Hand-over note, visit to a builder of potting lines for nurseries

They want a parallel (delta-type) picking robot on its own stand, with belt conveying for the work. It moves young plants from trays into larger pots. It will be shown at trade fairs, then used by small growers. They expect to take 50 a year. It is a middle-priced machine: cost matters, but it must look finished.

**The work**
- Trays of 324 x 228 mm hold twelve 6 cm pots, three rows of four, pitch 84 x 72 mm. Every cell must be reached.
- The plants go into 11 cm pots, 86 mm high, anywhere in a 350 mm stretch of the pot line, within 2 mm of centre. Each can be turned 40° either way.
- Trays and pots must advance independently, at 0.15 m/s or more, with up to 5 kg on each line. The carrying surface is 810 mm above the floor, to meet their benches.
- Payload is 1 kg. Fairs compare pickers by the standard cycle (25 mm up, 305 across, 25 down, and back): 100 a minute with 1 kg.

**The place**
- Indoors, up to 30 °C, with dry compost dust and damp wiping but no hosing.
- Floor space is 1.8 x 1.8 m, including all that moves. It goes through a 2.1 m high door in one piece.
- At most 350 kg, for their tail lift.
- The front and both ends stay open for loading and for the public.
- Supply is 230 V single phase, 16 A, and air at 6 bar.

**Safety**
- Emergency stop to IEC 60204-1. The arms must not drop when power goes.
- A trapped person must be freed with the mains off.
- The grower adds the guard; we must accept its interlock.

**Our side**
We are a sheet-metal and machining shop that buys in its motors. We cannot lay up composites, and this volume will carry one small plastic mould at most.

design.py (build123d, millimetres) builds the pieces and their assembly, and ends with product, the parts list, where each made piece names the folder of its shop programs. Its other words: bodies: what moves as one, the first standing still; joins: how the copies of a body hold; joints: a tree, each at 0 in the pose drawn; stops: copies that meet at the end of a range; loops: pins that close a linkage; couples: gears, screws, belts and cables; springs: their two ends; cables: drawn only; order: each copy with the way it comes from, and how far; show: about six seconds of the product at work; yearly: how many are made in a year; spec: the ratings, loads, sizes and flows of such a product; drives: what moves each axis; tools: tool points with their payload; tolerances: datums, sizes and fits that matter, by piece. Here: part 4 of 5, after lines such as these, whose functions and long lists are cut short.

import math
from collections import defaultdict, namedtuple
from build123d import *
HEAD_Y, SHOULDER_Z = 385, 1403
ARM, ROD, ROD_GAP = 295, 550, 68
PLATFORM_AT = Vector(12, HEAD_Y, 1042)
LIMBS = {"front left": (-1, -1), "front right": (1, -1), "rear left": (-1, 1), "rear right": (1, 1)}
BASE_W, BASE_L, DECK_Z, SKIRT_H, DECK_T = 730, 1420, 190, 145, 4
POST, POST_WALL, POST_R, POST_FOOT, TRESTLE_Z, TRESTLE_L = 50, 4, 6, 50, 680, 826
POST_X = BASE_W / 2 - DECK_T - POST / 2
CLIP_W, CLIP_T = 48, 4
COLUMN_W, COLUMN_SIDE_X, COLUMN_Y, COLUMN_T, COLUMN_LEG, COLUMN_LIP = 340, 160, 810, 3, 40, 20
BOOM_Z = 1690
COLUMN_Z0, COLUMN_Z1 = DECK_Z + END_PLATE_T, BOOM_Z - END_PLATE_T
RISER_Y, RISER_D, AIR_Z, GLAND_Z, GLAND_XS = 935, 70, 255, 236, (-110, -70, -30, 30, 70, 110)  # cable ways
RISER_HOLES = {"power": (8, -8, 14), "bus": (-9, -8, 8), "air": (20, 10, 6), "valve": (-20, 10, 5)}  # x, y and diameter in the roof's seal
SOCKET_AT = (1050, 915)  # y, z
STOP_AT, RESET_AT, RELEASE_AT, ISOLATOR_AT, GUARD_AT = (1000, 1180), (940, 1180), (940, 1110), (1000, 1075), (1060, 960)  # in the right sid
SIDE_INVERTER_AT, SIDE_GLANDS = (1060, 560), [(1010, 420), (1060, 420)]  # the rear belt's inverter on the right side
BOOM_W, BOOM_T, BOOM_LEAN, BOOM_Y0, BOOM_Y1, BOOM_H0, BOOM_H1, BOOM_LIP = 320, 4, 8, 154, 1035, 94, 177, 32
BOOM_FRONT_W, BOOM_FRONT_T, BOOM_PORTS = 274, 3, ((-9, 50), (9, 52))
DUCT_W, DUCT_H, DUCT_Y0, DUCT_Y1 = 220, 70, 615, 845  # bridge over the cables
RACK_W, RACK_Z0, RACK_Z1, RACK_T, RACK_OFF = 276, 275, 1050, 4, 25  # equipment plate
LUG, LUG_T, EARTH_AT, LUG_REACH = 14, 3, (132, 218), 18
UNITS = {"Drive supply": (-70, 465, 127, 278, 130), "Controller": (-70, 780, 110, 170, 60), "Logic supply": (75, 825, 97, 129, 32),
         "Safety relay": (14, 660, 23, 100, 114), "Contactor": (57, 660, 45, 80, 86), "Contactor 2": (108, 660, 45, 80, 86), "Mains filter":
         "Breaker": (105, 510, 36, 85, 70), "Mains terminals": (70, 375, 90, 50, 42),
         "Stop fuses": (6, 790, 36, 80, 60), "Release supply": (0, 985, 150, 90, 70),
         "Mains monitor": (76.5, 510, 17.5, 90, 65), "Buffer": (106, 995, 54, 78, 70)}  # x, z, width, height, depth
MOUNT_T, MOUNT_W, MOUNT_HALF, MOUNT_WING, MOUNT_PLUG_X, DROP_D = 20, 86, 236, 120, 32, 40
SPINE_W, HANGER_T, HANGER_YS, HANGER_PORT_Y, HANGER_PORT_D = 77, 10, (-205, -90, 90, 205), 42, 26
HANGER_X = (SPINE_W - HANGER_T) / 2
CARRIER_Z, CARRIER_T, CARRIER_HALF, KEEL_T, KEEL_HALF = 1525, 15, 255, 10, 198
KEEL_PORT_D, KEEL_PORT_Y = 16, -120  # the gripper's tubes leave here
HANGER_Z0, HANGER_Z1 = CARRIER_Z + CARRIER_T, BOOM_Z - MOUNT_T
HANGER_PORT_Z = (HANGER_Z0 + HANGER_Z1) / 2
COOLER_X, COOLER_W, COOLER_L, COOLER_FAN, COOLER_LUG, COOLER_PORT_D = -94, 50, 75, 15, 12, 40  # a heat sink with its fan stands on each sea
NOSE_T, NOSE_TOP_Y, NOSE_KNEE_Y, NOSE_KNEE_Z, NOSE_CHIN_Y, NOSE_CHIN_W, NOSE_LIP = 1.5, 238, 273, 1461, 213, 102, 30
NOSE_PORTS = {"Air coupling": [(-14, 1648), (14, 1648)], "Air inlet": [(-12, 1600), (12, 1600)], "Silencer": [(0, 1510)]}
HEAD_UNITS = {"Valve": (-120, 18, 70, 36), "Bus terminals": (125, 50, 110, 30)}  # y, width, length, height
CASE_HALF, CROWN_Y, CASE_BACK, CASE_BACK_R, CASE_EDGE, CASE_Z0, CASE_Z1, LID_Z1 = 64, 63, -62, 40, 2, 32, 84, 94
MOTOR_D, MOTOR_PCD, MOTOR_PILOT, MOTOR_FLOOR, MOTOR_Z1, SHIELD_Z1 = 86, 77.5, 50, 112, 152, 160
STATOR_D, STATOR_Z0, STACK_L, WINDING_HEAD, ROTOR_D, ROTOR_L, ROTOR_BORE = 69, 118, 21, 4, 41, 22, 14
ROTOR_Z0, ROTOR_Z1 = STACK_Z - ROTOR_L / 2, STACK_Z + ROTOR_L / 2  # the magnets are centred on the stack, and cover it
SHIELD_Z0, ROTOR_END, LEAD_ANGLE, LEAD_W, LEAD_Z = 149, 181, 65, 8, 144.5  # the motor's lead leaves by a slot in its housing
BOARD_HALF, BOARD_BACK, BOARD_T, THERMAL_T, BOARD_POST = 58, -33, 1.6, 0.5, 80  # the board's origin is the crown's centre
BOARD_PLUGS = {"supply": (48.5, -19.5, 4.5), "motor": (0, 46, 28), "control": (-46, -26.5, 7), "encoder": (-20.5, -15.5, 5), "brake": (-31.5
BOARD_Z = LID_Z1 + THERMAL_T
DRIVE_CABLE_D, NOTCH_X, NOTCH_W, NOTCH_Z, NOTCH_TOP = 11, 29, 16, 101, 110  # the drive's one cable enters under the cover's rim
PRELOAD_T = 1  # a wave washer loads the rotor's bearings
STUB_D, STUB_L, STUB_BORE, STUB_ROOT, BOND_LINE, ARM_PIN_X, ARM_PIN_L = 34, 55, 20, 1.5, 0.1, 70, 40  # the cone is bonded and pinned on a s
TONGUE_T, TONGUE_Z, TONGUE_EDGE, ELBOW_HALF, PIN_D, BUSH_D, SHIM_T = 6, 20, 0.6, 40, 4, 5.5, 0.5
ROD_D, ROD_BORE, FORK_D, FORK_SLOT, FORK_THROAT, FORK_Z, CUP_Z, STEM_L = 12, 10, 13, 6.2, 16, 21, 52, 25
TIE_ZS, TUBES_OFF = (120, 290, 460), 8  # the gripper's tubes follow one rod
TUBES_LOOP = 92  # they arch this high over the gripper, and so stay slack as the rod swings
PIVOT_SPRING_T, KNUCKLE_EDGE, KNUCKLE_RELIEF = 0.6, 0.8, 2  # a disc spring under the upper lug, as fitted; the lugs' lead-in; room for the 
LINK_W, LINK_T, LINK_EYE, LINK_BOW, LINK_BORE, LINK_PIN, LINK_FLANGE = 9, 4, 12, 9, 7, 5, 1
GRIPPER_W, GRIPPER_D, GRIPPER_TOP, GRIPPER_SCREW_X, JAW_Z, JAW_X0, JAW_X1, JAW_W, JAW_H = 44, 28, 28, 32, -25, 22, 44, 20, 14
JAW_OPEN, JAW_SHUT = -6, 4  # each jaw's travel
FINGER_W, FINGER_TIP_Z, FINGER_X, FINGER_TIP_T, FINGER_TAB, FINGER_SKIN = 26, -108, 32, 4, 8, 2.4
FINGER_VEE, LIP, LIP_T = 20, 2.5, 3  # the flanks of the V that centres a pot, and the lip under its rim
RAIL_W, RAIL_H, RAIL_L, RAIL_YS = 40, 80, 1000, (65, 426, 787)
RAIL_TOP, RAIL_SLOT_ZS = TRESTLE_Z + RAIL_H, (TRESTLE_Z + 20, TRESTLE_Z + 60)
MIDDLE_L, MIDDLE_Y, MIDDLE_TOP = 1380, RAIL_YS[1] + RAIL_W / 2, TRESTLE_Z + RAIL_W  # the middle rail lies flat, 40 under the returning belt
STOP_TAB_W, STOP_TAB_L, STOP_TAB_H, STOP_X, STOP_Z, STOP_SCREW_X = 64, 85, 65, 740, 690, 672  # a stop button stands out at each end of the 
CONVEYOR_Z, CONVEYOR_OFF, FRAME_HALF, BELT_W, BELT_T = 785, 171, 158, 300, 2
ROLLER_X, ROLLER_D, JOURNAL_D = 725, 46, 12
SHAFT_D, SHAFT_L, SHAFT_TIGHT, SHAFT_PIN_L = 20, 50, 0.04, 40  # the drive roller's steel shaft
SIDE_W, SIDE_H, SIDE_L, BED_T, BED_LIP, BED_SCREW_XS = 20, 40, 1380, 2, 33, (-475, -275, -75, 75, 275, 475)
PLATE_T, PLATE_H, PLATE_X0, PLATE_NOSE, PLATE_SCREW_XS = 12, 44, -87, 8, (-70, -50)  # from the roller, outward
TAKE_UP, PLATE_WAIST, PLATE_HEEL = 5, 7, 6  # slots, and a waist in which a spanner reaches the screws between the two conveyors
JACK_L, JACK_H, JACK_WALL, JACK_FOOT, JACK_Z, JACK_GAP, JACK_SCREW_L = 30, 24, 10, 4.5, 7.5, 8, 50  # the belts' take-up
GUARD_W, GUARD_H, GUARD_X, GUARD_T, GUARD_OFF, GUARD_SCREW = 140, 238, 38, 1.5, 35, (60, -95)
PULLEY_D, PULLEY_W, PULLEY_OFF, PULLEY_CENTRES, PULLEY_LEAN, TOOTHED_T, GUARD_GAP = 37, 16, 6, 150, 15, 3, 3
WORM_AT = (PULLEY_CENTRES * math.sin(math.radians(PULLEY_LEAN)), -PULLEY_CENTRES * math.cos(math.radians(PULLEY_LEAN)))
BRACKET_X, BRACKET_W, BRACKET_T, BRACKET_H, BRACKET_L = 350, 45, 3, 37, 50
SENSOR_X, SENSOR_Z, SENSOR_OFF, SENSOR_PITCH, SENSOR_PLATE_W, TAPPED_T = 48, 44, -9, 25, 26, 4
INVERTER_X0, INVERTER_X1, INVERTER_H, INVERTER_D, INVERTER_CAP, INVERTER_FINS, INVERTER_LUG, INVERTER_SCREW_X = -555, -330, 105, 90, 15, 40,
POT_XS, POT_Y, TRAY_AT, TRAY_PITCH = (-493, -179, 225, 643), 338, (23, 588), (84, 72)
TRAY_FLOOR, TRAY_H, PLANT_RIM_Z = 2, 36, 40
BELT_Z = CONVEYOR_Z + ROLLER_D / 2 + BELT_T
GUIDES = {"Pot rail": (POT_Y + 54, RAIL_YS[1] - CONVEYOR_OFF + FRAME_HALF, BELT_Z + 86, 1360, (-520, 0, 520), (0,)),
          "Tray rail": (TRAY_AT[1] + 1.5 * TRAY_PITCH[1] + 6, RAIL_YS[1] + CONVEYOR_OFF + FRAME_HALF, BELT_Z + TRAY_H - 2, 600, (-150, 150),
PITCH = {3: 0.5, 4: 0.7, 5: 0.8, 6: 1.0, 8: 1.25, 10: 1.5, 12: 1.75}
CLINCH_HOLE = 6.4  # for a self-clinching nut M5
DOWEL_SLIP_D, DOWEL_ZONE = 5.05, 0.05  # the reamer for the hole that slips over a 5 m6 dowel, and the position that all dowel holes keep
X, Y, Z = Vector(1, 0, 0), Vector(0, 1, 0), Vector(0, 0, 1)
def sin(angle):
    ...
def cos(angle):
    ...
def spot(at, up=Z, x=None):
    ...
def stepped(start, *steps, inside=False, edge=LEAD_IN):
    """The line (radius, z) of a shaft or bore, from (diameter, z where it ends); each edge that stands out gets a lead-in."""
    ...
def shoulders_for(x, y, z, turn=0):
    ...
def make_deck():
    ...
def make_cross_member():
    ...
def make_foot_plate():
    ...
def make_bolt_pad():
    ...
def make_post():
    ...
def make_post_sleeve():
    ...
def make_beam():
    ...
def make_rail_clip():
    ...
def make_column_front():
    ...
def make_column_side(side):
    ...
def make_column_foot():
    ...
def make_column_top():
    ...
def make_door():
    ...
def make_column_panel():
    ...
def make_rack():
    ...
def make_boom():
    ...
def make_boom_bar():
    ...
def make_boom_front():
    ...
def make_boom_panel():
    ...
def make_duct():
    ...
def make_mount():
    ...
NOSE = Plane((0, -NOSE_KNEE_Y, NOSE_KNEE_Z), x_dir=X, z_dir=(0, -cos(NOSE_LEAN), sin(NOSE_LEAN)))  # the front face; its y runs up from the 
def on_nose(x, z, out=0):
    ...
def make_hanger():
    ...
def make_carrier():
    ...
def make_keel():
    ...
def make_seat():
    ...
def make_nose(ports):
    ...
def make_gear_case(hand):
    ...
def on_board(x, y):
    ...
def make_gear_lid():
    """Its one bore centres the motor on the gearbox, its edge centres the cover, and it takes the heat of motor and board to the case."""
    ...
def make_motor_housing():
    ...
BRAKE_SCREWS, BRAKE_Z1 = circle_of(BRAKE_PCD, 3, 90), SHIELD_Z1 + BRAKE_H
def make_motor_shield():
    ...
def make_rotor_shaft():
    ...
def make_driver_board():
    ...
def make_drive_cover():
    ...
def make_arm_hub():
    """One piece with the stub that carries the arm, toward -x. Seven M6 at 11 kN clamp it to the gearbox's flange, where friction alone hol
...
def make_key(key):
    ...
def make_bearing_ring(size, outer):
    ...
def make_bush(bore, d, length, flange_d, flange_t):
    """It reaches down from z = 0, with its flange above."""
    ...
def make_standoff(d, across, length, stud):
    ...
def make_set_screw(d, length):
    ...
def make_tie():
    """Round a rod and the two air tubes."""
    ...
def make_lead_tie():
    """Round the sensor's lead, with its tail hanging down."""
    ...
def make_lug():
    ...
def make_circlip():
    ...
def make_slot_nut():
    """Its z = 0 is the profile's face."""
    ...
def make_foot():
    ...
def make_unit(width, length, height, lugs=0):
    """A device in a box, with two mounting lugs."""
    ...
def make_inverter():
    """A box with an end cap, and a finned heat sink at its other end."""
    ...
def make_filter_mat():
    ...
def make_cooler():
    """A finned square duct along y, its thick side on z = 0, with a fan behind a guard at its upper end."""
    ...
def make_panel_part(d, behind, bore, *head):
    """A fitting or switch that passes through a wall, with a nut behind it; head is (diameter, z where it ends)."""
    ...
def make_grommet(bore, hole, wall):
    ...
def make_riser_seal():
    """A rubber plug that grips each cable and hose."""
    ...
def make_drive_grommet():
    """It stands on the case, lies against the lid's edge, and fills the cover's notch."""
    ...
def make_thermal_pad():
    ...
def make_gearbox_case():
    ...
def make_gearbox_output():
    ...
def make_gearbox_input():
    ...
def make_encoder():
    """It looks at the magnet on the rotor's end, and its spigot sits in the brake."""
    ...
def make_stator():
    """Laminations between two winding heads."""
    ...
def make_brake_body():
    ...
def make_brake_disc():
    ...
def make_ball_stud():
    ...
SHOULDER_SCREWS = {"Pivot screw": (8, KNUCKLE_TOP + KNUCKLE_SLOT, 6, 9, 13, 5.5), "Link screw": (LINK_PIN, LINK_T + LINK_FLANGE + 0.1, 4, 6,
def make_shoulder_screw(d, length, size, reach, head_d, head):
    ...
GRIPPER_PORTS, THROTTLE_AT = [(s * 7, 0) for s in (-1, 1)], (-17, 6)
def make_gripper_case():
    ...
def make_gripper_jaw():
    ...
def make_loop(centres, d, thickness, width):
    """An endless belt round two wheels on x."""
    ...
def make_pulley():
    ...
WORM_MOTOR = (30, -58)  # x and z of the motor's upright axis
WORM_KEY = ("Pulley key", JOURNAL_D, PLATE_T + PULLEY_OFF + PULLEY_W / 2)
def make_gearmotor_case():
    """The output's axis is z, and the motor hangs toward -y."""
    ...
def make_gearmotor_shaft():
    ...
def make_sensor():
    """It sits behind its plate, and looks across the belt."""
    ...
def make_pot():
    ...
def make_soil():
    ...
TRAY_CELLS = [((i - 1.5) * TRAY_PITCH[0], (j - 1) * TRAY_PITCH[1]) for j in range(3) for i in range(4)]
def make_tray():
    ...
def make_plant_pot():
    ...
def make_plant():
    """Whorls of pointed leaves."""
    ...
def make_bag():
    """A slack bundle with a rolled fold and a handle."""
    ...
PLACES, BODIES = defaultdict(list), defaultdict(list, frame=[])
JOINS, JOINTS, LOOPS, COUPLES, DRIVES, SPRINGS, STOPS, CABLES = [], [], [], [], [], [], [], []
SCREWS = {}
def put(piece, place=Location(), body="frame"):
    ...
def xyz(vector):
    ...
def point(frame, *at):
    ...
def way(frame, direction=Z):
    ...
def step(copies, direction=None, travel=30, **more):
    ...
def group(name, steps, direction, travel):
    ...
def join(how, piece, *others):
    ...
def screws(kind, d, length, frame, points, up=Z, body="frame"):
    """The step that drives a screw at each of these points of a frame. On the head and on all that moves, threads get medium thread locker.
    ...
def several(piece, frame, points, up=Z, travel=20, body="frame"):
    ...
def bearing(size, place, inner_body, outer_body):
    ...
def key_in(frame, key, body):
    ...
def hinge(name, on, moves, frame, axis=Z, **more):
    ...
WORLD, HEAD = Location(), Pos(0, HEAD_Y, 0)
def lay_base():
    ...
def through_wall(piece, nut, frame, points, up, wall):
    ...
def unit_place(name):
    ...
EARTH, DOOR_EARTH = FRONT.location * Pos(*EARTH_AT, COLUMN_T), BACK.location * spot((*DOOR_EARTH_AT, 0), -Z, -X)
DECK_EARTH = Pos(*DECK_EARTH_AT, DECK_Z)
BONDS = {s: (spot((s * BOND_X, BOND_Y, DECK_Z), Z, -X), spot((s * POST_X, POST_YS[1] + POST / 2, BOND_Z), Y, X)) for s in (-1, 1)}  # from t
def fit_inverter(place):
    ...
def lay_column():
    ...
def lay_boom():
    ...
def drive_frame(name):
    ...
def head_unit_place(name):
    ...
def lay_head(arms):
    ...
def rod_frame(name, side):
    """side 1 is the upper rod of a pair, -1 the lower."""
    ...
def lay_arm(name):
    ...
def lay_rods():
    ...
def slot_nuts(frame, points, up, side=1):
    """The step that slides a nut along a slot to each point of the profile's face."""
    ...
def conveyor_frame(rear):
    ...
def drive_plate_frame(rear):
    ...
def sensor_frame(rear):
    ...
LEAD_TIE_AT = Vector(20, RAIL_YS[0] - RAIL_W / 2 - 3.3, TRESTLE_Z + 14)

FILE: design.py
def lay_conveyor(rear):
    """The steps that build one conveyor, and its belt."""
    c, name = conveyor_frame(rear), "rear" if rear else "front"
    drum, idler, worm, out = f"{name} drive roller", f"{name} idler", f"{name} belt drive", way(conveyor_frame(rear), -Y)
    steps = [step(put("Slider bed", c))]
    for s in (-1, 1):
        side = c * Rot(0, 0, 90 - 90 * s) * Pos(0, FRAME_HALF, 0)
        xs = [end * (ROLLER_X + x) for end in (-1, 1) for x in PLATE_SCREW_XS] + [s * (ROLLER_X + JACK_X + JACK_CLAMP_X)] + ([-BRACKET_X, BRACKET_X, -SENSOR_X] if s < 0 else INNER_XS) + (guide_legs(rear) if s == 1 - 2 * rear else [])
        steps += [step(put("Side rail", side), way(side, Y)), screws("Button", 5, 12, side, [(x, -SIDE_W - BED_T, 0) for x in BED_SCREW_XS], -Y), slot_nuts(side, [X * x for x in xs], Y)]
    rollers, pressing, plates, closing = {}, defaultdict(list), [], []
    shaft = put("Drive shaft", c * spot((-ROLLER_X, 0, 0), -Y, X), drum)
    for end, body in ((-1, drum), (1, idler)):
        r = c * spot((end * ROLLER_X, 0, 0), -Y, X)
        rollers[body] = put("Drive roller" if end < 0 else "Idler roller", r, body)
        hinge(body, "frame", body, r)
        for s in (-1, 1):
            driven = end < 0 and s < 0
            f = drive_plate_frame(rear) if driven else c * spot((end * ROLLER_X, s * FRAME_HALF, 0), Y * s, X * end)
            plate, rings = put("Drive plate" if driven else "End plate", f), bearing("6001", f, body, "frame")
            join("press", shaft if driven else rollers[body], rings[0])  # the outer ring slides in its plate
            pressing[body].append(step(rings, way(f), 45))
            fitting = [step(plate, way(f), 45),
                       screws("Button", 6, 20, f, [(-x, 0, PLATE_T) for x in PLATE_SCREW_XS]) if driven else screws("Hexagon", 6, 16, f, [(x, 0, PLATE_WAIST) for x in PLATE_SCREW_XS])]
            if end > 0:
                jack = f * Pos(JACK_X, 0, 0)
                fitting += [step(put("Jack block", jack), way(f)), screws("Countersunk", 6, 12, jack, [(JACK_CLAMP_X, 0, JACK_FOOT)])]
                locked = [screws("Hexagon", 5, JACK_SCREW_L, f, [(PLATE_X0 - JACK_SCREW_L, 0, JACK_Z)], -X), step(put("Nut M5", jack * spot(Z * JACK_Z, -X, Y)), way(f, X), JACK_SCREW_L)]
                fitting += group(f"{name} jack {1 + (s > 0)}", locked, way(f, -X), JACK_SCREW_L)
            (closing if s < 0 else plates).extend(fitting)
    belt, f = put("Conveyor belt", c * Rot(90, 0, 0)), drive_plate_frame(rear)
    w, r = f * Pos(*WORM_AT, 0), c * spot((-ROLLER_X, 0, 0), -Y, X)
    gearmotor = [put("Gearmotor case", w), put("Gearmotor shaft", w, worm)]
    pulleys = [put("Pulley", frame * Pos(0, 0, PLATE_T + PULLEY_OFF), body) for frame, body in ((f, drum), (w, worm))]
    toothed = put("Toothed belt", f * Pos(WORM_AT[0] / 2, WORM_AT[1] / 2, PLATE_T + PULLEY_OFF + PULLEY_W / 2) * Rot(0, 0, 90 + PULLEY_LEAN))
    grubs = [several("Set screw", frame, [(-JOURNAL_D / 2 - 10, 0, PLATE_T + PULLEY_OFF + PULLEY_W / 2)], -X, 60, body) for frame, body in ((f, drum), (w, worm))]
    hinge(worm, "frame", worm, w)
    COUPLES.append({"follows": drum, "drive": worm, "between": pulleys, "belt": toothed})
    COUPLES.append({"follows": idler, "drive": drum, "between": [rollers[idler], rollers[drum]], "belt": belt})
    DRIVES.append({"joint": worm, "by": gearmotor, "rated": 8, "peak": 16, "speed": 420})
    join("press", rollers[drum], shaft, *(pin := several("Dowel 5x40", r, [(-SHAFT_PIN_L / 2, 0, SHAFT_PIN_Z)], X, 45, drum))["put"])
    steps += [step(belt, out, 350), *group(drum, [step(rollers[drum]), step(shaft, out, SHAFT_L + 5), pin, *pressing[drum]], out, 380),
              *group(idler, [step(rollers[idler]), *pressing[idler]], out, 380),
              *plates, *closing, step(gearmotor, -out, 50), screws("Button", 6, 20, f, [(*p, PLATE_T) for p in WORM_SCREWS]),
              key_in(r, ROLLER_KEY, drum), key_in(w, WORM_KEY, worm), step(pulleys, out, 25), *grubs,
              step(toothed, in_place="wound"),  # an endless belt, laid on while the gearmotor is slid back
              several("Standoff M5x35", f, [(*p, PLATE_T) for p in GUARD_SCREWS]), step(put("Guard", f), out, 45),
              screws("Button", 5, 8, f, [(*p, PLATE_T + GUARD_OFF + GUARD_T) for p in GUARD_SCREWS])]
    return steps, belt


def lay_line():
    steps, outer_xs, inner_xs = [], (-BRACKET_X, BRACKET_X), [s * x for s in (-1, 1) for x in INNER_XS]
    for y in RAIL_YS:
        if y == RAIL_YS[1]:
            rail, tops = put("Middle rail", Pos(0, MIDDLE_Y, TRESTLE_Z + RAIL_W / 2) * Rot(90, 0, 0)), [(x, y, MIDDLE_TOP) for x in inner_xs]
        else:
            rail, tops = put("Support rail", Pos(0, y, TRESTLE_Z + RAIL_H / 2)), [(x, y, RAIL_TOP) for x in outer_xs]
        front = [(s * POST_X, y - RAIL_W / 2, RAIL_SLOT_ZS[0]) for s in (-1, 1)]
        steps += [step(rail, Z, 100), slot_nuts(WORLD, front, -Y), screws("Button", 6, 12, WORLD, [Vector(p) - Y * CLIP_T for p in front], -Y), slot_nuts(WORLD, tops, Z)]
    for s in (-1, 1):
        tab = Pos(s * STOP_X, MIDDLE_Y, MIDDLE_TOP) * Rot(0, 0, -90 * s)
        button = through_wall("Stop button", "Ring nut M22", WORLD, [(s * STOP_X, MIDDLE_Y, STOP_Z)], X * s, BRACKET_T)
        steps += [slot_nuts(WORLD, [point(tab, *p, 0) for p in STOP_SCREWS], Z, s), *group(f"stop {1 + (s > 0)}", [step(put("Stop tab", tab)), *button], Z, 80),
                  screws("Button", 6, 12, tab, [(*p, BRACKET_T) for p in STOP_SCREWS])]
    inverter = INVERTER.location * Pos(*INVERTER_AT, TAPPED_T) * Rot(0, 0, 90)
    steps += [slot_nuts(WORLD, [(INVERTER_SCREW_X, INVERTER.origin.Y, z) for z in RAIL_SLOT_ZS], Y, -1), step(put("Inverter plate"), Y),
              screws("Button", 6, 12, INVERTER.location, [(-INVERTER_SCREW_X, z, TAPPED_T) for z in RAIL_SLOT_ZS]),
              *fit_inverter(inverter)]
    belts = []
    for rear in (0, 1):
        c, (building, belt) = conveyor_frame(rear), lay_conveyor(rear)
        frames = [c * Pos(s * BRACKET_X, -FRAME_HALF, RAIL_TOP - CONVEYOR_Z) for s in (-1, 1)]
        building += [step([put("Bracket", f) for f in frames], way(c, -Y)), screws("Button", 6, 12, c, [(s * BRACKET_X, -FRAME_HALF - BRACKET_T, 0) for s in (-1, 1)], -Y)]
        inner = [c * Pos(x, FRAME_HALF, MIDDLE_TOP - CONVEYOR_Z) * Rot(0, 0, 180) for x in INNER_XS]
        building += [step([put("Inner bracket", f) for f in inner], way(c, Y)), screws("Button", 6, 12, c, [(x, FRAME_HALF + BRACKET_T, 0) for x in INNER_XS], Y)]
        guide = "Tray rail" if rear else "Pot rail"
        face, seat, top, _, _, middles = GUIDES[guide]
        building += [step([put(guide, Pos(x, face, top - BRACKET_T)) for x in middles], Y), screws("Button", 6, 12, WORLD, [(x, seat + BRACKET_T, CONVEYOR_Z) for x in guide_legs(rear)], Y)]
        feet = [point(f, 0, -reach, BRACKET_T) for row, reach in ((inner, INNER_REACH), (frames, BRACKET_REACH)) for f in row]
        eye = sensor_frame(rear)
        sensor = [step(put("Sensor plate", eye)), step(put("Sensor", eye), -way(eye)), screws("Button", 3, 10, eye, [(*p, TAPPED_T) for p in SENSOR_SCREWS])]
        building += [*group(f"sensor {rear + 1}", sensor, way(eye), 30), screws("Button", 6, 12, eye, [Z * TAPPED_T])]
        steps += [*group(f"conveyor {rear + 1}", building, Z, 450), screws("Button", 6, 12, WORLD, feet)]
        belts.append(belt)
    return steps + [step(put("Lead tie", Pos(LEAD_TIE_AT)), in_place="tied")], belts


def lay_work(belts):
    pots, t = [put("Pot", Pos(x, POT_Y, BELT_Z)) for x in POT_XS], Pos(*TRAY_AT, BELT_Z)
    tray, bag = put("Tray", t), put("Dust cover bag", Pos(0, (DUCT_Y0 + DUCT_Y1) / 2, BOOM_Z + BOOM_T + DUCT_H))
    soil = [put("Soil", place) for place in PLACES["Pot"]]
    cups = [put("Plant pot", t * Pos(*p, TRAY_FLOOR)) for p in TRAY_CELLS]
    plants = [put("Plant", t * Pos(*p, TRAY_FLOOR + PLANT_RIM_Z) * Rot(0, 0, 37 * k)) for k, p in enumerate(TRAY_CELLS)]
    JOINS.extend([piece, under, "rests"] for piece, under in [*((pot, belts[0]) for pot in pots), (tray, belts[1]), (bag, "Cable bridge-1"), *((cup, tray) for cup in cups), *zip(plants + soil, cups + pots)])
    return [step(pots, Z, 20), step(soil, Z, 90), step(tray, Z, 20), step(cups, Z, 40), step(plants, Z, 10), step(bag, Z, 150)]


def lay_all():
    steps = lay_base() + lay_column()
    line, belts = lay_line()
    arms, caps = (sum(part, []) for part in zip(*map(lay_arm, LIMBS)))
    return steps + line + lay_boom() + lay_head(arms) + lay_rods() + caps + lay_work(belts)


ORDER = lay_all()


# ================================================================ cables and hoses
Pass = namedtuple("Pass", "at along body", defaults=(None, "frame"))
BLACK_LEAD, GREY_LEAD, EARTH_LEAD, BUS_LEAD, BLUE_HOSE = "black rubber", "#b4b6b4 plastic", "#9ab82c plastic", "#6a3d8f plastic", "#3aa6d8 plastic"


def cable(d, finish, *points):
    """A point that is no Pass lies on the frame, and the cable runs smoothly through it."""
    points = [p if isinstance(p, Pass) else Pass(p) for p in points]
    legs = [(Vector(b.at) - Vector(a.at)).normalized() for a, b in zip(points, points[1:])]
    ways = [Vector(p.along) if p.along is not None else a + b for p, a, b in zip(points, legs[:1] + legs, legs + legs[-1:])]
    CABLES.append({"d": d, "finish": finish, "through": [[p.body, xyz(p.at), xyz(along.normalized())] for p, along in zip(points, ways)]})


def passing(frame, at, along, body="frame"):
    return Pass(point(frame, *at), way(frame, Vector(along)), body)


def back(stop):
    return stop._replace(along=-Vector(stop.along))


def terminal(unit, x, y):
    """Leaves the front of a unit on the equipment plate."""
    return passing(unit_place(unit), (x, y, UNITS[unit][4]), Z)


def wire(d, finish, start, end, reach=1010):
    """Arches over the equipment plate."""
    a, b = Vector(start.at), Vector(end.at)
    cable(d, finish, start, Pass(((a.X + b.X) / 2, reach, (a.Z + b.Z) / 2), (b.X - a.X, 0, b.Z - a.Z)), back(end))


def through_gland(k):
    return [Pass((GLAND_XS[k], COLUMN_Y + y, GLAND_Z), Y) for y in (-35, 45)]


def coil(x, y, half_x, half_y, start, turns, z):
    """Spare cable on the deck, anticlockwise and rising a little."""
    return [(x + (half_x - 2 * k) * cos(start + 60 * k), y + (half_y - 2 * k) * sin(start + 60 * k), DECK_Z + z + 1.5 * k) for k in range(round(6 * turns) + 1)]


def over_floor(y, z):
    """From the hall's supply at the right, and up on to the deck."""
    return [Pass((x, y + dy, z), -X) for x, dy in ((1300, -30), (600, 0))] + [(470, y - 5, 70), (400, y - 25, 195)]


def up_the_column(lane, height):
    x, y, _ = RISER_HOLES[lane]
    return [(x, RISER_Y + 60 + y, 1300), *(Pass((x, RISER_Y + y, z), Z) for z in (COLUMN_Z1 - 20, BOOM_Z + BOOM_T + 3)), Pass((x, RISER_Y + y - 55, BOOM_Z + height), -Y)]


def on_lug(stud):
    return [passing(stud, (0, LUG_REACH + 9, 8), (0, -0.6, -1)), passing(stud, (0, LUG_REACH, 4), -Y)]


def lay_supply():
    isolator = [Pass((COLUMN_SIDE_X - 40, ISOLATOR_AT[0], ISOLATOR_AT[1] + dz), -X) for dz in (-5, 5)]
    cable(9, BLACK_LEAD, *over_floor(742, 4.5), *coil(130, 575, 165, 160, 60, 2, 22), (150, 720, 236), *through_gland(5), (90, 925, 262), (-20, 965, 295), (-62, 935, 368), back(terminal("Mains terminals", -5, 0)))
    for stud, x, y, *between in ((EARTH, 35, -15, (-120, 905, 320), (-130, 850, 259)), (DOOR_EARTH, 20, -15, (-70, 1020, 300), (-80, 1160, 270), (-90, 1280, 340)), (DECK_EARTH, 35, 0, (-105, 950, 330), (-100, 955, 235))):
        cable(3.5, EARTH_LEAD, terminal("Mains terminals", x, y), *between, *on_lug(stud))
    for on_deck, on_post in BONDS.values():
        cable(3.5, EARTH_LEAD, *(back(stop) for stop in on_lug(on_deck)[::-1]), *on_lug(on_post))
    for unit, x, y, lane, end in (("Mains terminals", 20, 12, 1085, isolator[0]), ("Breaker", 0, 28, 1065, isolator[1])):
        start = terminal(unit, x, y)
        cable(7, BLACK_LEAD, start, (start.at[0], lane - 50, start.at[2] + 60), (-20, lane, 860), (50, lane - 50, end.at[2] - 25), back(end))
    wire(6, BLACK_LEAD, terminal("Breaker", 0, -28), terminal("Mains filter", 0, -30), 945)
    wire(6, BLACK_LEAD, terminal("Mains filter", 10, 30), terminal("Contactor", 0, -28), 975)
    wire(6, BLACK_LEAD, terminal("Contactor", -10, 28), terminal("Contactor 2", 10, -28), 970)
    wire(4, BLACK_LEAD, terminal("Mains filter", -12, 30), terminal("Logic supply", 30, -50), 1045)
    wire(6, BLACK_LEAD, terminal("Contactor 2", -10, 28), terminal("Drive supply", 30, 110), 1050)
    wire(3, BLUE_HOSE, terminal("Logic supply", -25, 45), terminal("Controller", 35, 65), 945)
    wire(3, BLUE_HOSE, terminal("Logic supply", -30, -45), terminal("Safety relay", 0, 44), 990)
    wire(4, BLUE_HOSE, terminal("Safety relay", 0, -30), terminal("Contactor", 12, 0), 985)
    wire(4, BLUE_HOSE, terminal("Safety relay", 0, -42), terminal("Contactor 2", 0, 0), 1000)
    wire(6, BLACK_LEAD, terminal("Drive supply", 45, 125), terminal("Stop fuses", -9, -28), 1065)
    wire(4, BLUE_HOSE, terminal("Stop fuses", 9, 28), terminal("Safety relay", 0, -18), 1045)
    wire(4, BLUE_HOSE, terminal("Logic supply", 10, 50), terminal("Release supply", 55, -30), 945)
    wire(4, BLUE_HOSE, terminal("Logic supply", 35, 50), terminal("Buffer", 0, -30), 950)
    wire(3, BLACK_LEAD, terminal("Breaker", 10, -38), terminal("Mains monitor", 0, -40), 940)
    cable(4, GREY_LEAD, terminal("Mains monitor", 0, 38), (-48, 930, 584), passing(unit_place("Safety relay"), (0, -50, 80), Y))
    release = lambda dz: Pass((COLUMN_SIDE_X - 40, RELEASE_AT[0], RELEASE_AT[1] + dz), X)
    cable(4, BLUE_HOSE, terminal("Release supply", -20, 30), (45, 950, 1080), release(6))
    cable(4, BLUE_HOSE, terminal("Controller", 10, 55), (62, 945, 900), (75, 942, 1060), release(-6))
    cable(4, GREY_LEAD, terminal("Safety relay", -7, 44), (12, 985, 780), (45, 960, 1040), release(0))
    wire(4, BLUE_HOSE, terminal("Safety relay", 0, -6), terminal("Controller", 35, -65), 995)
    for (y, z), behind, place in ((STOP_AT, 40, 14), (RESET_AT, 40, 24), (GUARD_AT, 14, 34)):
        cable(4, GREY_LEAD, terminal("Safety relay", 0, place), (-5, 1020 - place, 750), (25, y + 10, z - 110), (75, y + 3, z - 20), Pass((COLUMN_SIDE_X - behind, y, z), X))
    x, slot_y, slot_z = STOP_X - 32, MIDDLE_Y + RAIL_H / 2 - 6.5, RAIL_SLOT_ZS[0]  # the lead between the two buttons lies in the middle rail's rear slot
    to_slot = lambda s: [Pass((s * x, MIDDLE_Y + 11, STOP_Z), Y), Pass((s * (x - 30), slot_y + 28, slot_z), X * -s), Pass((s * (x - 110), slot_y, slot_z), X * -s)]
    cable(5, GREY_LEAD, *to_slot(-1), *(back(stop) for stop in to_slot(1)[::-1]))
    cable(5, GREY_LEAD, Pass((x, MIDDLE_Y, STOP_Z - 11), -Z), (650, 465, 635), (480, 530, 600), (340, 600, 520), (150, 690, 300), (76, 740, 240), *through_gland(4), (66, 940, 255), (10, 1010, 400), (-10, 1025, 610),
          back(terminal("Safety relay", 0, 4)))
    socket = Vector(-COLUMN_SIDE_X, *SOCKET_AT)
    cable(5, BLACK_LEAD, Pass(socket + X * 14, X), (-40, 1040, 905), (70, 975, 855), back(terminal("Controller", -10, 65)))
    cable(5, BLACK_LEAD, *over_floor(751, 2.5), (330, 730, 200), (0, 745, 200), (-190, 755, 200), (-228, 860, 218), (-220, 1000, 330), (-208, 1045, 700), (-210, 1050, 886), Pass(socket - X * 24, X))


def lay_line_cables():
    inlets = [Pass((INVERTER_X0 + x, INVERTER.origin.Y + 50, TRESTLE_Z + 4), Z) for x in (45, 85, 125)]
    outward = lambda k: [back(stop) for stop in through_gland(k)[::-1]]
    cable(8, GREY_LEAD, terminal("Contactor 2", 12, 28), (-122, 985, 620), (-125, 990, 340), (-115, 920, 250), *outward(0), (-160, 715, 225), (-300, 720, 230), (-400, 770, 330), (-428, 850, 560), inlets[2])
    cable(4, GREY_LEAD, terminal("Controller", -35, -65), (120, 1010, 620), (90, 1020, 310), (-45, 920, 245), *outward(1), (-130, 700, 240), (-300, 705, 245), (-440, 760, 340), (-468, 850, 560), inlets[1])
    side = lambda y: Pass((COLUMN_SIDE_X + 50, y, SIDE_INVERTER_AT[1] - INVERTER_H / 2), Z)
    for d, start, via, (y, z) in ((7, terminal("Contactor 2", 12, 14), (-70, 1040, 520), SIDE_GLANDS[1]), (4, terminal("Controller", -45, -50), (125, 1040, 560), SIDE_GLANDS[0])):
        cable(d, GREY_LEAD, start, via, (95, y + 30, z + 15), *(Pass((COLUMN_SIDE_X + x, y, z), X) for x in (-15, 26)), (COLUMN_SIDE_X + 58, y, z + 35), side(y))
    front, rear = (drive_plate_frame(k) * Pos(*WORM_AT, 0) * Pos(WORM_MOTOR[0], 0, WORM_MOTOR[1] - 64) for k in (0, 1))
    deck = DECK_Z + 3.6
    cable(7, GREY_LEAD, passing(front, (0, -78, 0), Y), (-640, 210, 660), (-592, 190, 688), (-550, 175, 600), (-533, 150, 480), (-480, 130, 320), (-380, 98, 218), Pass((-292, 92, deck), (1, 0.2, 0)),
          (-125, 209, deck), (15, 350, deck), Pass((15, 430, deck), (-0.4, 1, 0)), *coil(-70, 620, 150, 95, 240, 2, 52)[::-1], Pass((-253, 660, 225), (-1, 0.5, 0)), (-450, 735, 320), (-508, 850, 560), inlets[0])
    cable(7, GREY_LEAD, passing(rear, (0, -150, 0), -Y), (700, 600, 385), (785, 610, 250), (715, 620, 110), (545, 620, 110), (440, 640, 190), (400, 760, 300), (370, 980, 380), (250, 1105, 420), side(1110))
    x, rail = LEAD_TIE_AT.X, RAIL_YS[0] - RAIL_W / 2
    tail = lambda k: passing(sensor_frame(k), (SENSOR_OFF - 8.5, SENSOR_Z - 10, 0), Z)
    cable(4, BLACK_LEAD, tail(0), (x + 6, 76, 800), (x + 2, 54, 775), Pass((x, rail - 4, 752), -Z), *(Pass(LEAD_TIE_AT + Z * dz, -Z) for dz in (4, -4)), (x, 46, 664), (x + 2, 110, 640), (30, 420, 600), (60, 600, 330),
          (35, 700, 245), *through_gland(3), (60, 925, 250), (122, 1025, 340), (122, 1022, 680), back(terminal("Controller", -35, -30)))
    x, gap = SENSOR_OFF + 8.5 - SENSOR_X, RAIL_YS[2] - RAIL_W / 2 - 5
    cable(4, BLACK_LEAD, tail(1), (x + 18, 772, 800), Pass((x + 20, gap, 760), -Z), Pass((x + 20, gap, 670), -Z), (-30, 715, 330), (-30, 745, 245), *through_gland(2), (0, 935, 245), (105, 1045, 350), (108, 1035, 700),
          back(terminal("Controller", -35, -10)))


def lay_head_cables():
    _, _, length, height = HEAD_UNITS["Bus terminals"]
    tap = lambda x, y: passing(head_unit_place("Bus terminals"), (x, y, height), Z)
    for lane, finish, start in (("power", BLACK_LEAD, terminal("Drive supply", -30, 110)), ("bus", BUS_LEAD, terminal("Controller", 10, 30))):
        x, _, d = RISER_HOLES[lane]
        cable(d, finish, start, (start.at[0] - 10, 1030 + 2 * d, start.at[2] + 90), *up_the_column(lane, 52), Pass((x, HEAD_Y + 55, BOOM_Z + 52), -Y), Pass((x, HEAD_Y, BOOM_Z - 15), -Z),
              Pass((x, HEAD_Y + 50, 1632), Y), Pass((x, HEAD_Y + 112, 1632), Y), back(tap(x, length / 2 - 12)))
    for cooler, (sx, sy) in zip(PLACES["Cooler"], LIMBS.values()):
        x, y = (13, 1) if sy < 0 else (7, 9)  # in the carrier's bush
        cable(3, BLACK_LEAD, passing(cooler, (sx * sy * COOLER_W / 2, (COOLER_L + COOLER_FAN) / 2, COOLER_W - 6), X * sx * sy), *(Pass((sx * x, HEAD_Y + y, z), Z) for z in (CARRIER_Z - 3, HANGER_Z0 + 4)),
              passing(head_unit_place("Bus terminals"), (sx * (x + 6), -length / 2, height - 8), Y))
    for name, (sx, sy) in LIMBS.items():
        d, y = drive_frame(name), HEAD_Y + sy * HANGER_PORT_Y
        plug = lambda which: passing(d, (*on_board(*BOARD_PLUGS[which][:2]), BOARD_Z + BOARD_T + BOARD_PLUGS[which][2]), -Z)
        notch, (x, _, z) = [passing(d, (NOTCH_X, CASE_BACK + dy, NOTCH_Z), -Y) for dy in (8, -4)], BOARD_PLUGS["supply"]
        fork = passing(d, (x + 2, -7, NOTCH_Z), -Y)  # the thin cores branch off here; the supply's plug lies flat, and faces the notch
        sweep = [passing(d, (NOTCH_X, CASE_BACK - 4 - 40 * sin(a), NOTCH_Z + 40 - 40 * cos(a)), (0, -cos(a), sin(a))) for a in (60, 120)]
        cable(DRIVE_CABLE_D, BLACK_LEAD, passing(d, (x, CROWN_Y + BOARD_BACK, BOARD_Z + BOARD_T + z), -Y), fork, *notch, *sweep, Pass((sx * 140, y - 6, 1550), Z), Pass((sx * 80, y - 6, HANGER_PORT_Z + 2), X * -sx),
              Pass((sx * 34, y + 1, HANGER_PORT_Z + 2), (-sx, 0.4, 0)), Pass((sx * 6, y + 42, HANGER_PORT_Z + 4 + 8 * (sy < 0)), Y), *[Pass((sx * 19, HEAD_Y + 90, HANGER_PORT_Z + 12), Y)] * (sy < 0),
              back(tap(sx * (19 if sy < 0 else 6), 10 if sy < 0 else -10)))
        cable(4, BUS_LEAD, back(fork), passing(d, (47, 45, 124), (-0.2, 1, 0.3)), passing(d, (0, 78, 130), -X), passing(d, (-42, 52, 124), (-0.6, -1, -0.5)), plug("control"))
        slot = d * Rot(0, 0, LEAD_ANGLE)
        cable(7.5, BLACK_LEAD, passing(slot, (30, 0, LEAD_Z), X), mouth := passing(slot, (MOTOR_D / 2 + 2, 0, LEAD_Z), X), passing(d, (14, 84, 152), (-0.5, 1, 0)), plug("motor"))
        cable(2, BLACK_LEAD, mouth, passing(d, (10, 52, 132), (-1, 0, -0.7)), plug("winding"))
        cable(2.5, BLACK_LEAD, passing(d, (-16, 23, SHIELD_Z1 + 10), (-0.57, 0.82, 0)), passing(d, (-30, 42, SHIELD_Z1 - 8), -Z), plug("brake"))
        cable(4, BLACK_LEAD, passing(d, (-7, 16.5, BRAKE_Z1 + 12), (-0.4, 0.92, 0)), passing(d, (-19, 48, SHIELD_Z1), -Z), plug("encoder"))


def lay_air():
    _, _, length, height = HEAD_UNITS["Valve"]
    valve, out = head_unit_place("Valve"), NOSE.z_dir
    (left, left_z), (right, right_z) = BOOM_PORTS
    inlet, exhaust = (lambda depth, at=at: Vector(point(HEAD, *on_nose(*at, depth))) for at in (NOSE_PORTS["Air inlet"][1], NOSE_PORTS["Silencer"][0]))
    ports = lambda x, z: [Pass((x, BOOM_Y0 + y, BOOM_Z + z), -Y) for y in (40, -8)]
    cable(6, BLACK_LEAD, *over_floor(733, 3), *coil(90, 540, 125, 190, 50, 1, 45), (60, 735, 262), Pass((0, COLUMN_Y - 10, AIR_Z), Y))
    cable(6, BLUE_HOSE, Pass((0, COLUMN_Y + 14, AIR_Z), Y), (15, 960, 275), (40, 1075, 420), (30, 1070, 1000), *up_the_column("air", right_z), *ports(right, right_z), (right + 8, 100, 1700), (right + 9, 88, 1640),
          (right + 3, 92, 1610), Pass(inlet(14), -out))
    cable(6, BLUE_HOSE, Pass(inlet(-14), -out), passing(valve, (4, -length / 2, height - 10), Y))
    cable(4, BLUE_HOSE, passing(valve, (-4, -length / 2, height - 14), -Y), Pass((0, HEAD_Y - NOSE_TOP_Y + 25, CARRIER_Z + 8), (0, -0.35, -1)), Pass(exhaust(-12), out))
    cable(5, "#5c6063 plastic", terminal("Controller", -10, 30), (70, 990, 900), *up_the_column("valve", left_z), *ports(left, left_z), (-20, 118, 1705), (-44, 128, 1640), (-50, 175, 1602), (-60, 290, 1598),
          Pass((-HANGER_X, HEAD_Y - HANGER_PORT_Y - 3, HANGER_PORT_Z - 5), X), (-6, 318, 1606), passing(valve, (0, 8, height), -Z))
    rod, body = rod_frame("front right", 1), "front right upper rod"
    for s, (x, y) in zip((-1, 1), GRIPPER_PORTS):
        cable(4, BLACK_LEAD, passing(valve, (4 * s, length / 2, 22), Y), Pass((4 * s, HEAD_Y - 8, CARRIER_Z + 8), -Z), (4 * s, HEAD_Y - 60, 1465), Pass((3 * s, HEAD_Y + KEEL_PORT_Y, SHOULDER_Z + 2), -Z),
              (35, 250 + 3 * s, 1318), (100, 220 + 3 * s, 1268), (185, 182 + 3 * s, 1256), (268, 130 + 3 * s, 1308), passing(rod, (-44, 2.1 * s, 95), -Z, body),
              passing(rod, (-27, 2.1 * s, 72), X, body), *(passing(rod, (-TUBES_OFF, 2.1 * s, z), Z, body) for z in TIE_ZS), passing(rod, (-26, 2.1 * s, ROD - 52), (-1, 0, 1), body),
              Pass(PLATFORM_AT + Vector(x + 28, -24, GRIPPER_TOP + TUBES_LOOP), (-1, 0.8, 0), "platform"),
              Pass(PLATFORM_AT + Vector(x, y, GRIPPER_TOP + 15), -Z, "platform"))


lay_supply()
lay_line_cables()
lay_head_cables()
lay_air()

def copies(piece, shape):
    return [place * shape for place in PLACES[piece]]


if __name__ == "__main__":
    assembly = Compound(children=[
        *copies("Deck", make_deck()),  # Deck
        *copies("Cross member", make_cross_member()),  # Cross member
        *copies("Foot plate", make_foot_plate()),  # Foot plate
        *copies("Bolt pad", make_bolt_pad()),  # Bolt pad
        *copies("Levelling foot", make_foot()),  # Levelling foot
        *copies("Nut M12", make_nut(12, 18, 10.8)),  # Nut M12
        *copies("Post", make_post()),  # Post
        *copies("Beam", make_beam()),  # Beam
        *copies("Rail clip", make_rail_clip()),  # Rail clip
        *copies("Stop tab", make_stop_tab()),  # Stop tab
        *copies("Post sleeve", make_post_sleeve()),  # Post sleeve
        *copies("Button screw M10x70", make_screw("Button", 10, 70)),  # Button screw M10x70
        *copies("Lock nut M10", make_nut(10, 16, 8.4, 3)),  # Lock nut M10
        *copies("Column foot", make_column_foot()),  # Column foot
        *copies("Column front", make_column_front()),  # Column front
        *copies("Column side left", make_column_side(-1)),  # Column side left
        *copies("Column side right", make_column_side(1)),  # Column side right
        *copies("Column top", make_column_top()),  # Column top
        *copies("Weld standoff", make_standoff(6, 13, RACK_OFF, 0)),  # Weld standoff
        *copies("Earth stud", revolved([(6, 0), (6, 2), (3, 2), (3, 16)])),  # Earth stud
        *copies("Clinch nut", revolved(stepped(-0.9, (CLINCH_HOLE, 0), (8.7, 2), edge=0), [(2.5, -0.9), (2.5, 2)])),  # Clinch nut
        *copies("Cap screw M10x30", make_screw("Cap", 10, 30)),  # Cap screw M10x30
        *copies("Column panel", make_column_panel()),  # Column panel
        *copies("Gland M16", make_panel_part(16, 8, 9, (21.5, 3.5), (15.2, 5.5), (21.2, 20), (17, 25))),  # Gland M16
        *copies("Thin nut M16", make_nut(16, 24, 8)),  # Thin nut M16
        *copies("Air coupling", make_panel_part(12, 14, 6, (20, 4), (13, 10))),  # Air coupling
        *copies("Thin nut M12", make_nut(12, 18, 6)),  # Thin nut M12
        *copies("Network socket", make_panel_part(16, 14, 0, (30, 6), (20, 24))),  # Network socket
        *copies("Stop button", make_panel_part(22, 40, 0, (30, 12), (20, 20), (40, 34))),  # Stop button
        *copies("Reset button", make_panel_part(22, 40, 0, (30, 10), (22, 13))),  # Reset button
        *copies("Release button", make_panel_part(22, 40, 0, (30, 14), (22, 15))),  # Release button
        *copies("Guard socket", make_panel_part(16, 14, 0, (26, 5), (20, 24))),  # Guard socket
        *copies("Ring nut M22", make_nut(22, 28, 6)),  # Ring nut M22
        *copies("Isolator", make_panel_part(22, 40, 0, (48, 5), (34, 28))),  # Isolator
        *copies("Earth lug", make_lug()),  # Earth lug
        *copies("Lock washer", ring(6.4, 11, 0, 1)),  # Lock washer
        *copies("Nut M6", make_nut(6, 10, 5.2)),  # Nut M6
        *copies("Equipment plate", make_rack()),  # Equipment plate
        *copies("Drive supply", make_unit(*UNITS["Drive supply"][2:])),  # Drive supply
        *copies("Button screw M4x8", make_screw("Button", 4, 8)),  # Button screw M4x8
        *copies("Controller", make_unit(*UNITS["Controller"][2:])),  # Controller
        *copies("Logic supply", make_unit(*UNITS["Logic supply"][2:])),  # Logic supply
        *copies("Safety relay", make_unit(*UNITS["Safety relay"][2:])),  # Safety relay
        *copies("Contactor", make_unit(*UNITS["Contactor"][2:])),  # Contactor
        *copies("Mains filter", make_unit(*UNITS["Mains filter"][2:])),  # Mains filter
        *copies("Breaker", make_unit(*UNITS["Breaker"][2:])),  # Breaker
        *copies("Mains terminals", make_unit(*UNITS["Mains terminals"][2:])),  # Mains terminals

        *copies("Stop fuses", make_unit(*UNITS["Stop fuses"][2:])),  # Stop fuses
        *copies("Release supply", make_unit(*UNITS["Release supply"][2:])),  # Release supply
        *copies("Mains monitor", make_unit(*UNITS["Mains monitor"][2:])),  # Mains monitor
        *copies("Buffer", make_unit(*UNITS["Buffer"][2:])),  # Buffer
        *copies("Button screw M6x12", make_screw("Button", 6, 12)),  # Button screw M6x12
        *copies("Door", make_door()),  # Door
        *copies("Filter mat", make_filter_mat()),  # Filter mat
        *copies("Button screw M5x8", make_screw("Button", 5, 8)),  # Button screw M5x8
        *copies("Support rail", make_support_rail(RAIL_L)),  # Support rail
        *copies("Middle rail", make_support_rail(MIDDLE_L)),  # Middle rail
        *copies("Slot nut", make_slot_nut()),  # Slot nut
        *copies("Inner bracket", make_inner_bracket()),  # Inner bracket
        *copies("Inverter plate", make_inverter_plate()),  # Inverter plate
        *copies("Inverter", make_inverter()),  # Inverter
        *copies("Slider bed", make_bed()),  # Slider bed
        *copies("Side rail", make_side_rail()),  # Side rail
        *copies("Button screw M5x12", make_screw("Button", 5, 12)),  # Button screw M5x12
        *copies("Drive roller", make_roller(True)),  # Drive roller
        *copies("Drive shaft", make_drive_shaft()),  # Drive shaft
        *copies("Dowel 5x40", make_dowel(5, SHAFT_PIN_L)),  # Dowel 5x40
        *copies("Drive plate", make_drive_plate()),  # Drive plate
        *copies("Bearing 6001 inner", make_bearing_ring("6001", False)),  # Bearing 6001 inner
        *copies("Bearing 6001 outer", make_bearing_ring("6001", True)),  # Bearing 6001 outer
        *copies("Button screw M6x20", make_screw("Button", 6, 20)),  # Button screw M6x20
        *copies("End plate", make_end_plate()),  # End plate
        *copies("Hexagon screw M6x16", make_bolt(6, 16)),  # Hexagon screw M6x16
        *copies("Jack block", make_jack_block()),  # Jack block
        *copies("Countersunk screw M6x12", make_screw("Countersunk", 6, 12)),  # Countersunk screw M6x12
        *copies("Hexagon screw M5x50", make_bolt(5, JACK_SCREW_L)),  # Hexagon screw M5x50
        *copies("Nut M5", make_nut(5, 8, 4.7)),  # Nut M5
        *copies("Idler roller", make_roller(False)),  # Idler roller
        *copies("Conveyor belt", make_loop(2 * ROLLER_X, ROLLER_D, BELT_T, BELT_W)),  # Conveyor belt
        *copies("Gearmotor case", make_gearmotor_case()),  # Gearmotor case
        *copies("Gearmotor shaft", make_gearmotor_shaft()),  # Gearmotor shaft
        *copies("Pulley", make_pulley()),  # Pulley
        *copies("Toothed belt", make_loop(PULLEY_CENTRES, PULLEY_D, TOOTHED_T, PULLEY_W - 1)),  # Toothed belt
        *copies("Set screw", make_set_screw(4, 10)),  # Set screw
        *copies("Pulley key", make_key("Pulley key")),  # Pulley key
        *copies("Standoff M5x35", make_standoff(5, 8, 35, 9)),  # Standoff M5x35
        *copies("Guard", make_guard()),  # Guard
        *copies("Bracket", make_bracket()),  # Bracket
        *copies("Pot rail", make_guide_rail("Pot rail")),  # Pot rail
        *copies("Tray rail", make_guide_rail("Tray rail")),  # Tray rail
        *copies("Sensor plate", make_sensor_plate()),  # Sensor plate
        *copies("Sensor", make_sensor()),  # Sensor
        *copies("Button screw M3x10", make_screw("Button", 3, 10)),  # Button screw M3x10
        *copies("Lead tie", make_lead_tie()),  # Lead tie
        *copies("Arm hub", make_arm_hub()),  # Arm hub
        *copies("Dowel 6x16", make_dowel(6, 16)),  # Dowel 6x16
        *copies("Cap screw M6x60", make_screw("Cap", 6, 60)),  # Cap screw M6x60
        *copies("Arm tube", make_arm_tube()),  # Arm tube
        *copies("Dowel 4x40", make_dowel(PIN_D, ARM_PIN_L)),  # Dowel 4x40
        *copies("Elbow shaft", make_elbow_shaft()),  # Elbow shaft
        *copies("Circlip", make_circlip()),  # Circlip
        *copies("Bearing 6900 inner", make_bearing_ring("6900", False)),  # Bearing 6900 inner
        *copies("Bearing 6900 outer", make_bearing_ring("6900", True)),  # Bearing 6900 outer
        *copies("Pin bush", ring(PIN_D + 0.05, BUSH_D, 0, TONGUE_T)),  # Pin bush
        *copies("Elbow spacer", ring(10.05, 12, 0, 2 * EYE_SEAT_Z)),  # Elbow spacer
        *copies("Elbow shim", ring(10.05, 12, 0, SHIM_T)),  # Elbow shim
        *copies("Hub cap", make_hub_cap()),  # Hub cap
        *copies("Countersunk screw M8x25", make_screw("Countersunk", 8, 25)),  # Countersunk screw M8x25
        *copies("Elbow cap", make_elbow_cap()),  # Elbow cap
        *copies("Cap screw M4x12", make_screw("Cap", 4, 12)),  # Cap screw M4x12
        *copies("Boom", make_boom()),  # Boom
        *copies("Boom front", make_boom_front()),  # Boom front
        *copies("Cable bridge", make_duct()),  # Cable bridge
        *copies("Boom bar", make_boom_bar()),  # Boom bar
        *copies("Cap screw M10x25", make_screw("Cap", 10, 25)),  # Cap screw M10x25
        *copies("Boom panel", make_boom_panel()),  # Boom panel
        *copies("Roof seal", make_riser_seal()),  # Roof seal
        *copies("Boom grommet", make_grommet(7, 11, BOOM_FRONT_T)),  # Boom grommet
        *copies("Carrier", make_carrier()),  # Carrier
        *copies("Cable bush 40", make_bush(DROP_D - 4, DROP_D, 15, DROP_D + 6, 2)),  # Cable bush 40
        *copies("Valve", make_unit(*HEAD_UNITS["Valve"][1:])),  # Valve
        *copies("Button screw M4x10", make_screw("Button", 4, 10)),  # Button screw M4x10
        *copies("Bus terminals", make_unit(*HEAD_UNITS["Bus terminals"][1:])),  # Bus terminals
        *copies("Hanger", make_hanger()),  # Hanger
        *copies("Cable bush 26", make_bush(HANGER_PORT_D - 3, HANGER_PORT_D, 11, HANGER_PORT_D + 5, 1.5)),  # Cable bush 26
        *copies("Cap screw M6x30", make_screw("Cap", 6, 30)),  # Cap screw M6x30
        *copies("Motor housing", make_motor_housing()),  # Motor housing
        *copies("Stator", make_stator()),  # Stator
        *copies("Rotor shaft", make_rotor_shaft()),  # Rotor shaft
        *copies("Rotor", ring(ROTOR_BORE, ROTOR_D, ROTOR_Z0, ROTOR_Z1)),  # Rotor
        *copies("Bearing 6000 inner", make_bearing_ring("6000", False)),  # Bearing 6000 inner
        *copies("Bearing 6000 outer", make_bearing_ring("6000", True)),  # Bearing 6000 outer
        *copies("Motor shield", make_motor_shield()),  # Motor shield
        *copies("Brake body", make_brake_body()),  # Brake body
        *copies("Brake disc", make_brake_disc()),  # Brake disc
        *copies("Encoder magnet", make_dowel(6, 3)),  # Encoder magnet
        *copies("Encoder", make_encoder()),  # Encoder
        *copies("Wave washer", ring(20, 25.8, 0, PRELOAD_T)),  # Wave washer
        *copies("Rotor key", make_key("Rotor key")),  # Rotor key
        *copies("Button screw M3x25", make_screw("Button", 3, 25)),  # Button screw M3x25
        *copies("Gearbox case", make_gearbox_case()),  # Gearbox case
        *copies("Gearbox output", make_gearbox_output()),  # Gearbox output
        *copies("Gearbox input", make_gearbox_input()),  # Gearbox input
        *copies("Gear lid", make_gear_lid()),  # Gear lid
        *copies("Countersunk screw M4x20", make_screw("Countersunk", 4, 20)),  # Countersunk screw M4x20
        *copies("Cap screw M5x20", make_screw("Cap", 5, 20)),  # Cap screw M5x20
        *copies("Cap screw M4x16", make_screw("Cap", 4, 16)),  # Cap screw M4x16
        *copies("Cap screw M5x16", make_screw("Cap", 5, 16)),  # Cap screw M5x16
        *copies("Gear case left", make_gear_case(1)),  # Gear case left
        *copies("Dowel 5x16", make_dowel(5, 16)),  # Dowel 5x16
        *copies("Driver board", make_driver_board()),  # Driver board
        *copies("Thermal pad", make_thermal_pad()),  # Thermal pad
        *copies("Standoff M4x80", make_standoff(4, 7, BOARD_POST, 8)),  # Standoff M4x80
        *copies("Drive grommet", make_drive_grommet()),  # Drive grommet
        *copies("Drive cover", make_drive_cover()),  # Drive cover
        *copies("Cap screw M4x8", make_screw("Cap", 4, 8)),  # Cap screw M4x8
        *copies("Drive seat", make_seat()),  # Drive seat
        *copies("Cooler", make_cooler()),  # Cooler
        *copies("Cap screw M6x20", make_screw("Cap", 6, 20)),  # Cap screw M6x20
        *copies("Gear case right", make_gear_case(-1)),  # Gear case right
        *copies("Keel", make_keel()),  # Keel
        *copies("Cable bush 16", make_bush(KEEL_PORT_D - 3, KEEL_PORT_D, 11, KEEL_PORT_D + 4, 1.5)),  # Cable bush 16
        *copies("Countersunk screw M6x25", make_screw("Countersunk", 6, 25)),  # Countersunk screw M6x25
        *copies("Mount plate", make_mount()),  # Mount plate
        *copies("Countersunk screw M6x35", make_screw("Countersunk", 6, 35)),  # Countersunk screw M6x35
        *copies("Brass screw M5x8", make_screw("Button", 5, 8)),  # Brass screw M5x8
        *copies("Front nose", make_nose(True)),  # Front nose
        *copies("Air inlet", make_panel_part(12, 14, 6, (16, 4), (11, 14))),  # Air inlet
        *copies("Thin nut M8", make_nut(8, 13, 4)),  # Thin nut M8
        *copies("Silencer", make_panel_part(8, 12, 4, (14, 3), (10, 8))),  # Silencer
        *copies("Rear nose", make_nose(False)),  # Rear nose
        *copies("Button screw M3x8", make_screw("Button", 3, 8)),  # Button screw M3x8
        *copies("Rod", ring(ROD_BORE, ROD_D, FORK_Z, ROD - CUP_Z)),  # Rod
        *copies("Fork", make_fork()),  # Fork
        *copies("Cup", make_cup()),  # Cup
        *copies("Spring saddle", make_saddle()),  # Spring saddle
        *copies("Cup liner", make_cup_liner()),  # Cup liner
        *copies("Cup pin", make_cup_pin()),  # Cup pin
        *copies("Dowel 4x12", make_dowel(4, 12)),  # Dowel 4x12
        *copies("Platform", make_platform()),  # Platform
        *copies("Gripper case", make_gripper_case()),  # Gripper case
        *copies("Gripper jaw", make_gripper_jaw()),  # Gripper jaw
        *copies("Finger", make_finger()),  # Finger
        *copies("Button screw M4x16", make_screw("Button", 4, 16)),  # Button screw M4x16
        *copies("Cap screw M4x20", make_screw("Cap", 4, 20)),  # Cap screw M4x20
        *copies("Gripper fitting", make_panel_part(5, 4, 2.5, (9, 12), (8, 15))),  # Gripper fitting
        *copies("Bearing 608 inner", make_bearing_ring("608", False)),  # Bearing 608 inner
        *copies("Bearing 608 outer", make_bearing_ring("608", True)),  # Bearing 608 outer
        *copies("Pivot spring", ring(8.2, 16, 0, PIVOT_SPRING_T)),  # Pivot spring
        *copies("Knuckle left", make_knuckle(1)),  # Knuckle left
        *copies("Ball stud", make_ball_stud()),  # Ball stud
        *copies("Pivot screw", make_shoulder_screw(*SHOULDER_SCREWS["Pivot screw"])),  # Pivot screw
        *copies("Knuckle right", make_knuckle(-1)),  # Knuckle right
        *copies("Side link", make_link("Side link")),  # Side link
        *copies("Link bush", make_bush(LINK_PIN + 0.03, LINK_BORE, LINK_T, 11, LINK_FLANGE)),  # Link bush
        *copies("Link screw", make_shoulder_screw(*SHOULDER_SCREWS["Link screw"])),  # Link screw
        *copies("Cross link", make_link("Cross link")),  # Cross link
        *copies("Rod spring", make_spring()),  # Rod spring
        *copies("Cup spring", make_cup_spring()),  # Cup spring
        *copies("Cable tie", make_tie()),  # Cable tie
        *copies("Pot", make_pot()),  # Pot
        *copies("Tray", make_tray()),  # Tray
        *copies("Dust cover bag", make_bag()),  # Dust cover bag
        *copies("Soil", make_soil()),  # Soil
        *copies("Plant pot", make_plant_pot()),  # Plant pot
        *copies("Plant", make_plant()),  # Plant
    ])


# ================================================================ the product
def made(material, finish, *names, **more):
    return {name: {"folder": name.lower().replace(" ", "_"), "material": material, "finish": finish, **more} for name in names}


def bought(name, finish=None, grams=None, **more):
    return {"bought": name, **({"finish": finish} if finish else {}), **({"grams": grams} if grams else {}), **more}


def thread(d, start, end, male=False, pitch=None):
    return {"male": male, "d": d, "pitch": pitch or PITCH[d], "from": xyz(start), "to": xyz(end)}


def standoff(d, length, stud):
    return bought(f"hexagon standoff M{d} x {length} with a stud of {stud} mm", "zinc steel", material="steel", threads=[thread(d, (0, 0, 0), (0, 0, -stud), True), thread(d, (0, 0, length), (0, 0, length - 11))])


def panel_part(name, finish, grams, d, pitch, behind):
    return bought(name, finish, grams, threads=[thread(d, (0, 0, 0), (0, 0, -behind), True, pitch)])


def dowelled(bores):
    """Holds the reamed holes among these to their position."""
    holes = [{"at": xyz(b.at + b.along * (b.depth / 2)), "d": b.d, "size": "H7", "position": DOWEL_ZONE} for b in bores if b.kind == "ream"]
    return {"general": "ISO 2768-mK", "features": holes}


def move(x, y, z, turn=0, fingers=JAW_OPEN, seconds=0.6, belts=0):
    return {"move": {**shoulders_for(x, y, z, turn), "right finger": fingers, "front belt drive": belts, "rear belt drive": -belts}, "seconds": seconds}


def transplant(cell, pot_x, turn):
    """The tray is emptied row by row from the front, and a cell is taken only when those before it are empty:
    its plant is lifted out, comes straight forward between its neighbours, and rises further on the way."""
    x, y = (a + b for a, b in zip(TRAY_AT, TRAY_CELLS[cell]))
    return [move(x, HIGH_Y, HIGH, seconds=0.4), move(x, y, LIFT, seconds=0.4), move(x, y, LOW, seconds=0.25), move(x, y, LOW, fingers=0, seconds=0.15),
            move(x, y, LIFT, fingers=0, seconds=0.25), move(x, HIGH_Y, HIGH, fingers=0, seconds=0.4), move(pot_x, POT_Y, HIGH, turn, 0, 0.45),
            move(pot_x, POT_Y, LOW + 50, turn, 0, 0.25), move(pot_x, POT_Y, LOW + 50, turn, seconds=0.15), move(pot_x, POT_Y, HIGH, turn, seconds=0.25)]


STEEL, ALUMINIUM, SLATE, BLACK, BARE = "mild steel S235", "aluminium 6061-T6", "#343e46 paint", "#17181a paint", "aluminium"
GEARBOX = "planetary gearbox size 80 with flange output and cross roller bearing, 30:1, play 1 arcmin, 60 N m rated, 130 N m peak, 180 N m tilting"
BRAKE = "spring-applied brake 48 V 8 W, 1.5 N m"
MOTOR, GRIPPER = "frameless servo motor 69 x 21, 48 V 450 W, 1.25 N m", "pneumatic gripper: cylinder of 16 mm bore, 20 mm stroke, two jaws linked by rack and pinion"
GEARMOTOR = "geared motor 3 x 230 V 90 W with encoder, worm size 030, 20:1"
LOW = BELT_Z + TRAY_FLOOR + PLANT_RIM_Z - 0.5 - LIP_T - FINGER_TIP_Z  # the lips lie just under a pot's rim
LIFT, HIGH, HIGH_Y = LOW + TRAY_H + 2, LOW + 92, 440  # clear of the tray; clear of the big pots, from this far forward

product = {
    "name": "Four-armed parallel picker on a conveyor stand",
    "yearly": 50,
    "pieces": {
        **made(STEEL, SLATE, "Deck", "Cross member", "Foot plate", "Bolt pad", "Post", "Post sleeve", "Beam", "Rail clip", "Column front", "Column side left", "Column side right", "Column foot", "Column top",
               "Door", "Boom", "Boom bar", "Boom front", "Cable bridge", "Bracket", "Inner bracket", "Inverter plate"),
        **made(STEEL, "yellow paint", "Stop tab"),
        **made(STEEL, BLACK, "Guard"),
        **made(STEEL, "zinc steel", "Equipment plate"),
        **made("stainless steel 304", "stainless steel", "Slider bed", "Pot rail", "Tray rail"),
        **made("stainless steel 303", "stainless steel", "Elbow shaft", "Cup pin"),
        **made("acrylic", "white plastic", "Column panel", "Boom panel"),
        **made("aluminium 6063-T6", BARE, "Support rail", "Middle rail", "Side rail"),
        **made("aluminium 5052-H32", BLACK, "Front nose", "Rear nose"),
        **made(ALUMINIUM, BARE, "Mount plate", "Motor housing", "Motor shield", "Gear lid", "Drive roller", "Idler roller", "End plate", "Jack block"),
        **made(ALUMINIUM, "black anodised", "Carrier", "Keel", "Hanger", "Drive seat", "Gear case left", "Gear case right", "Arm hub", "Arm tube", "Hub cap", "Sensor plate",
               "Fork", "Cup", "Knuckle left", "Knuckle right", "Side link", "Cross link", "Platform", "Drive plate"),
        **made("steel C45", "steel", "Rotor shaft"),
        **made("steel C45", "blackened steel", "Drive shaft"),
        **made("ABS", "#05635c plastic", "Drive cover"),
        **made("PA12", "#26272a plastic", "Elbow cap", "Spring saddle"),
        **made("acetal (POM)", "black plastic", "Cup liner"),
        **made("PA12", "#12408f plastic", "Finger"),
        **made("spring steel", "blackened steel", "Rod spring", "Cup spring"),
        **made("FR4", "green plastic", "Driver board"),
        **{name: bought(standard, "zinc steel" if name.startswith(("Button", "Hexagon")) else None) for name, standard in SCREWS.items()},
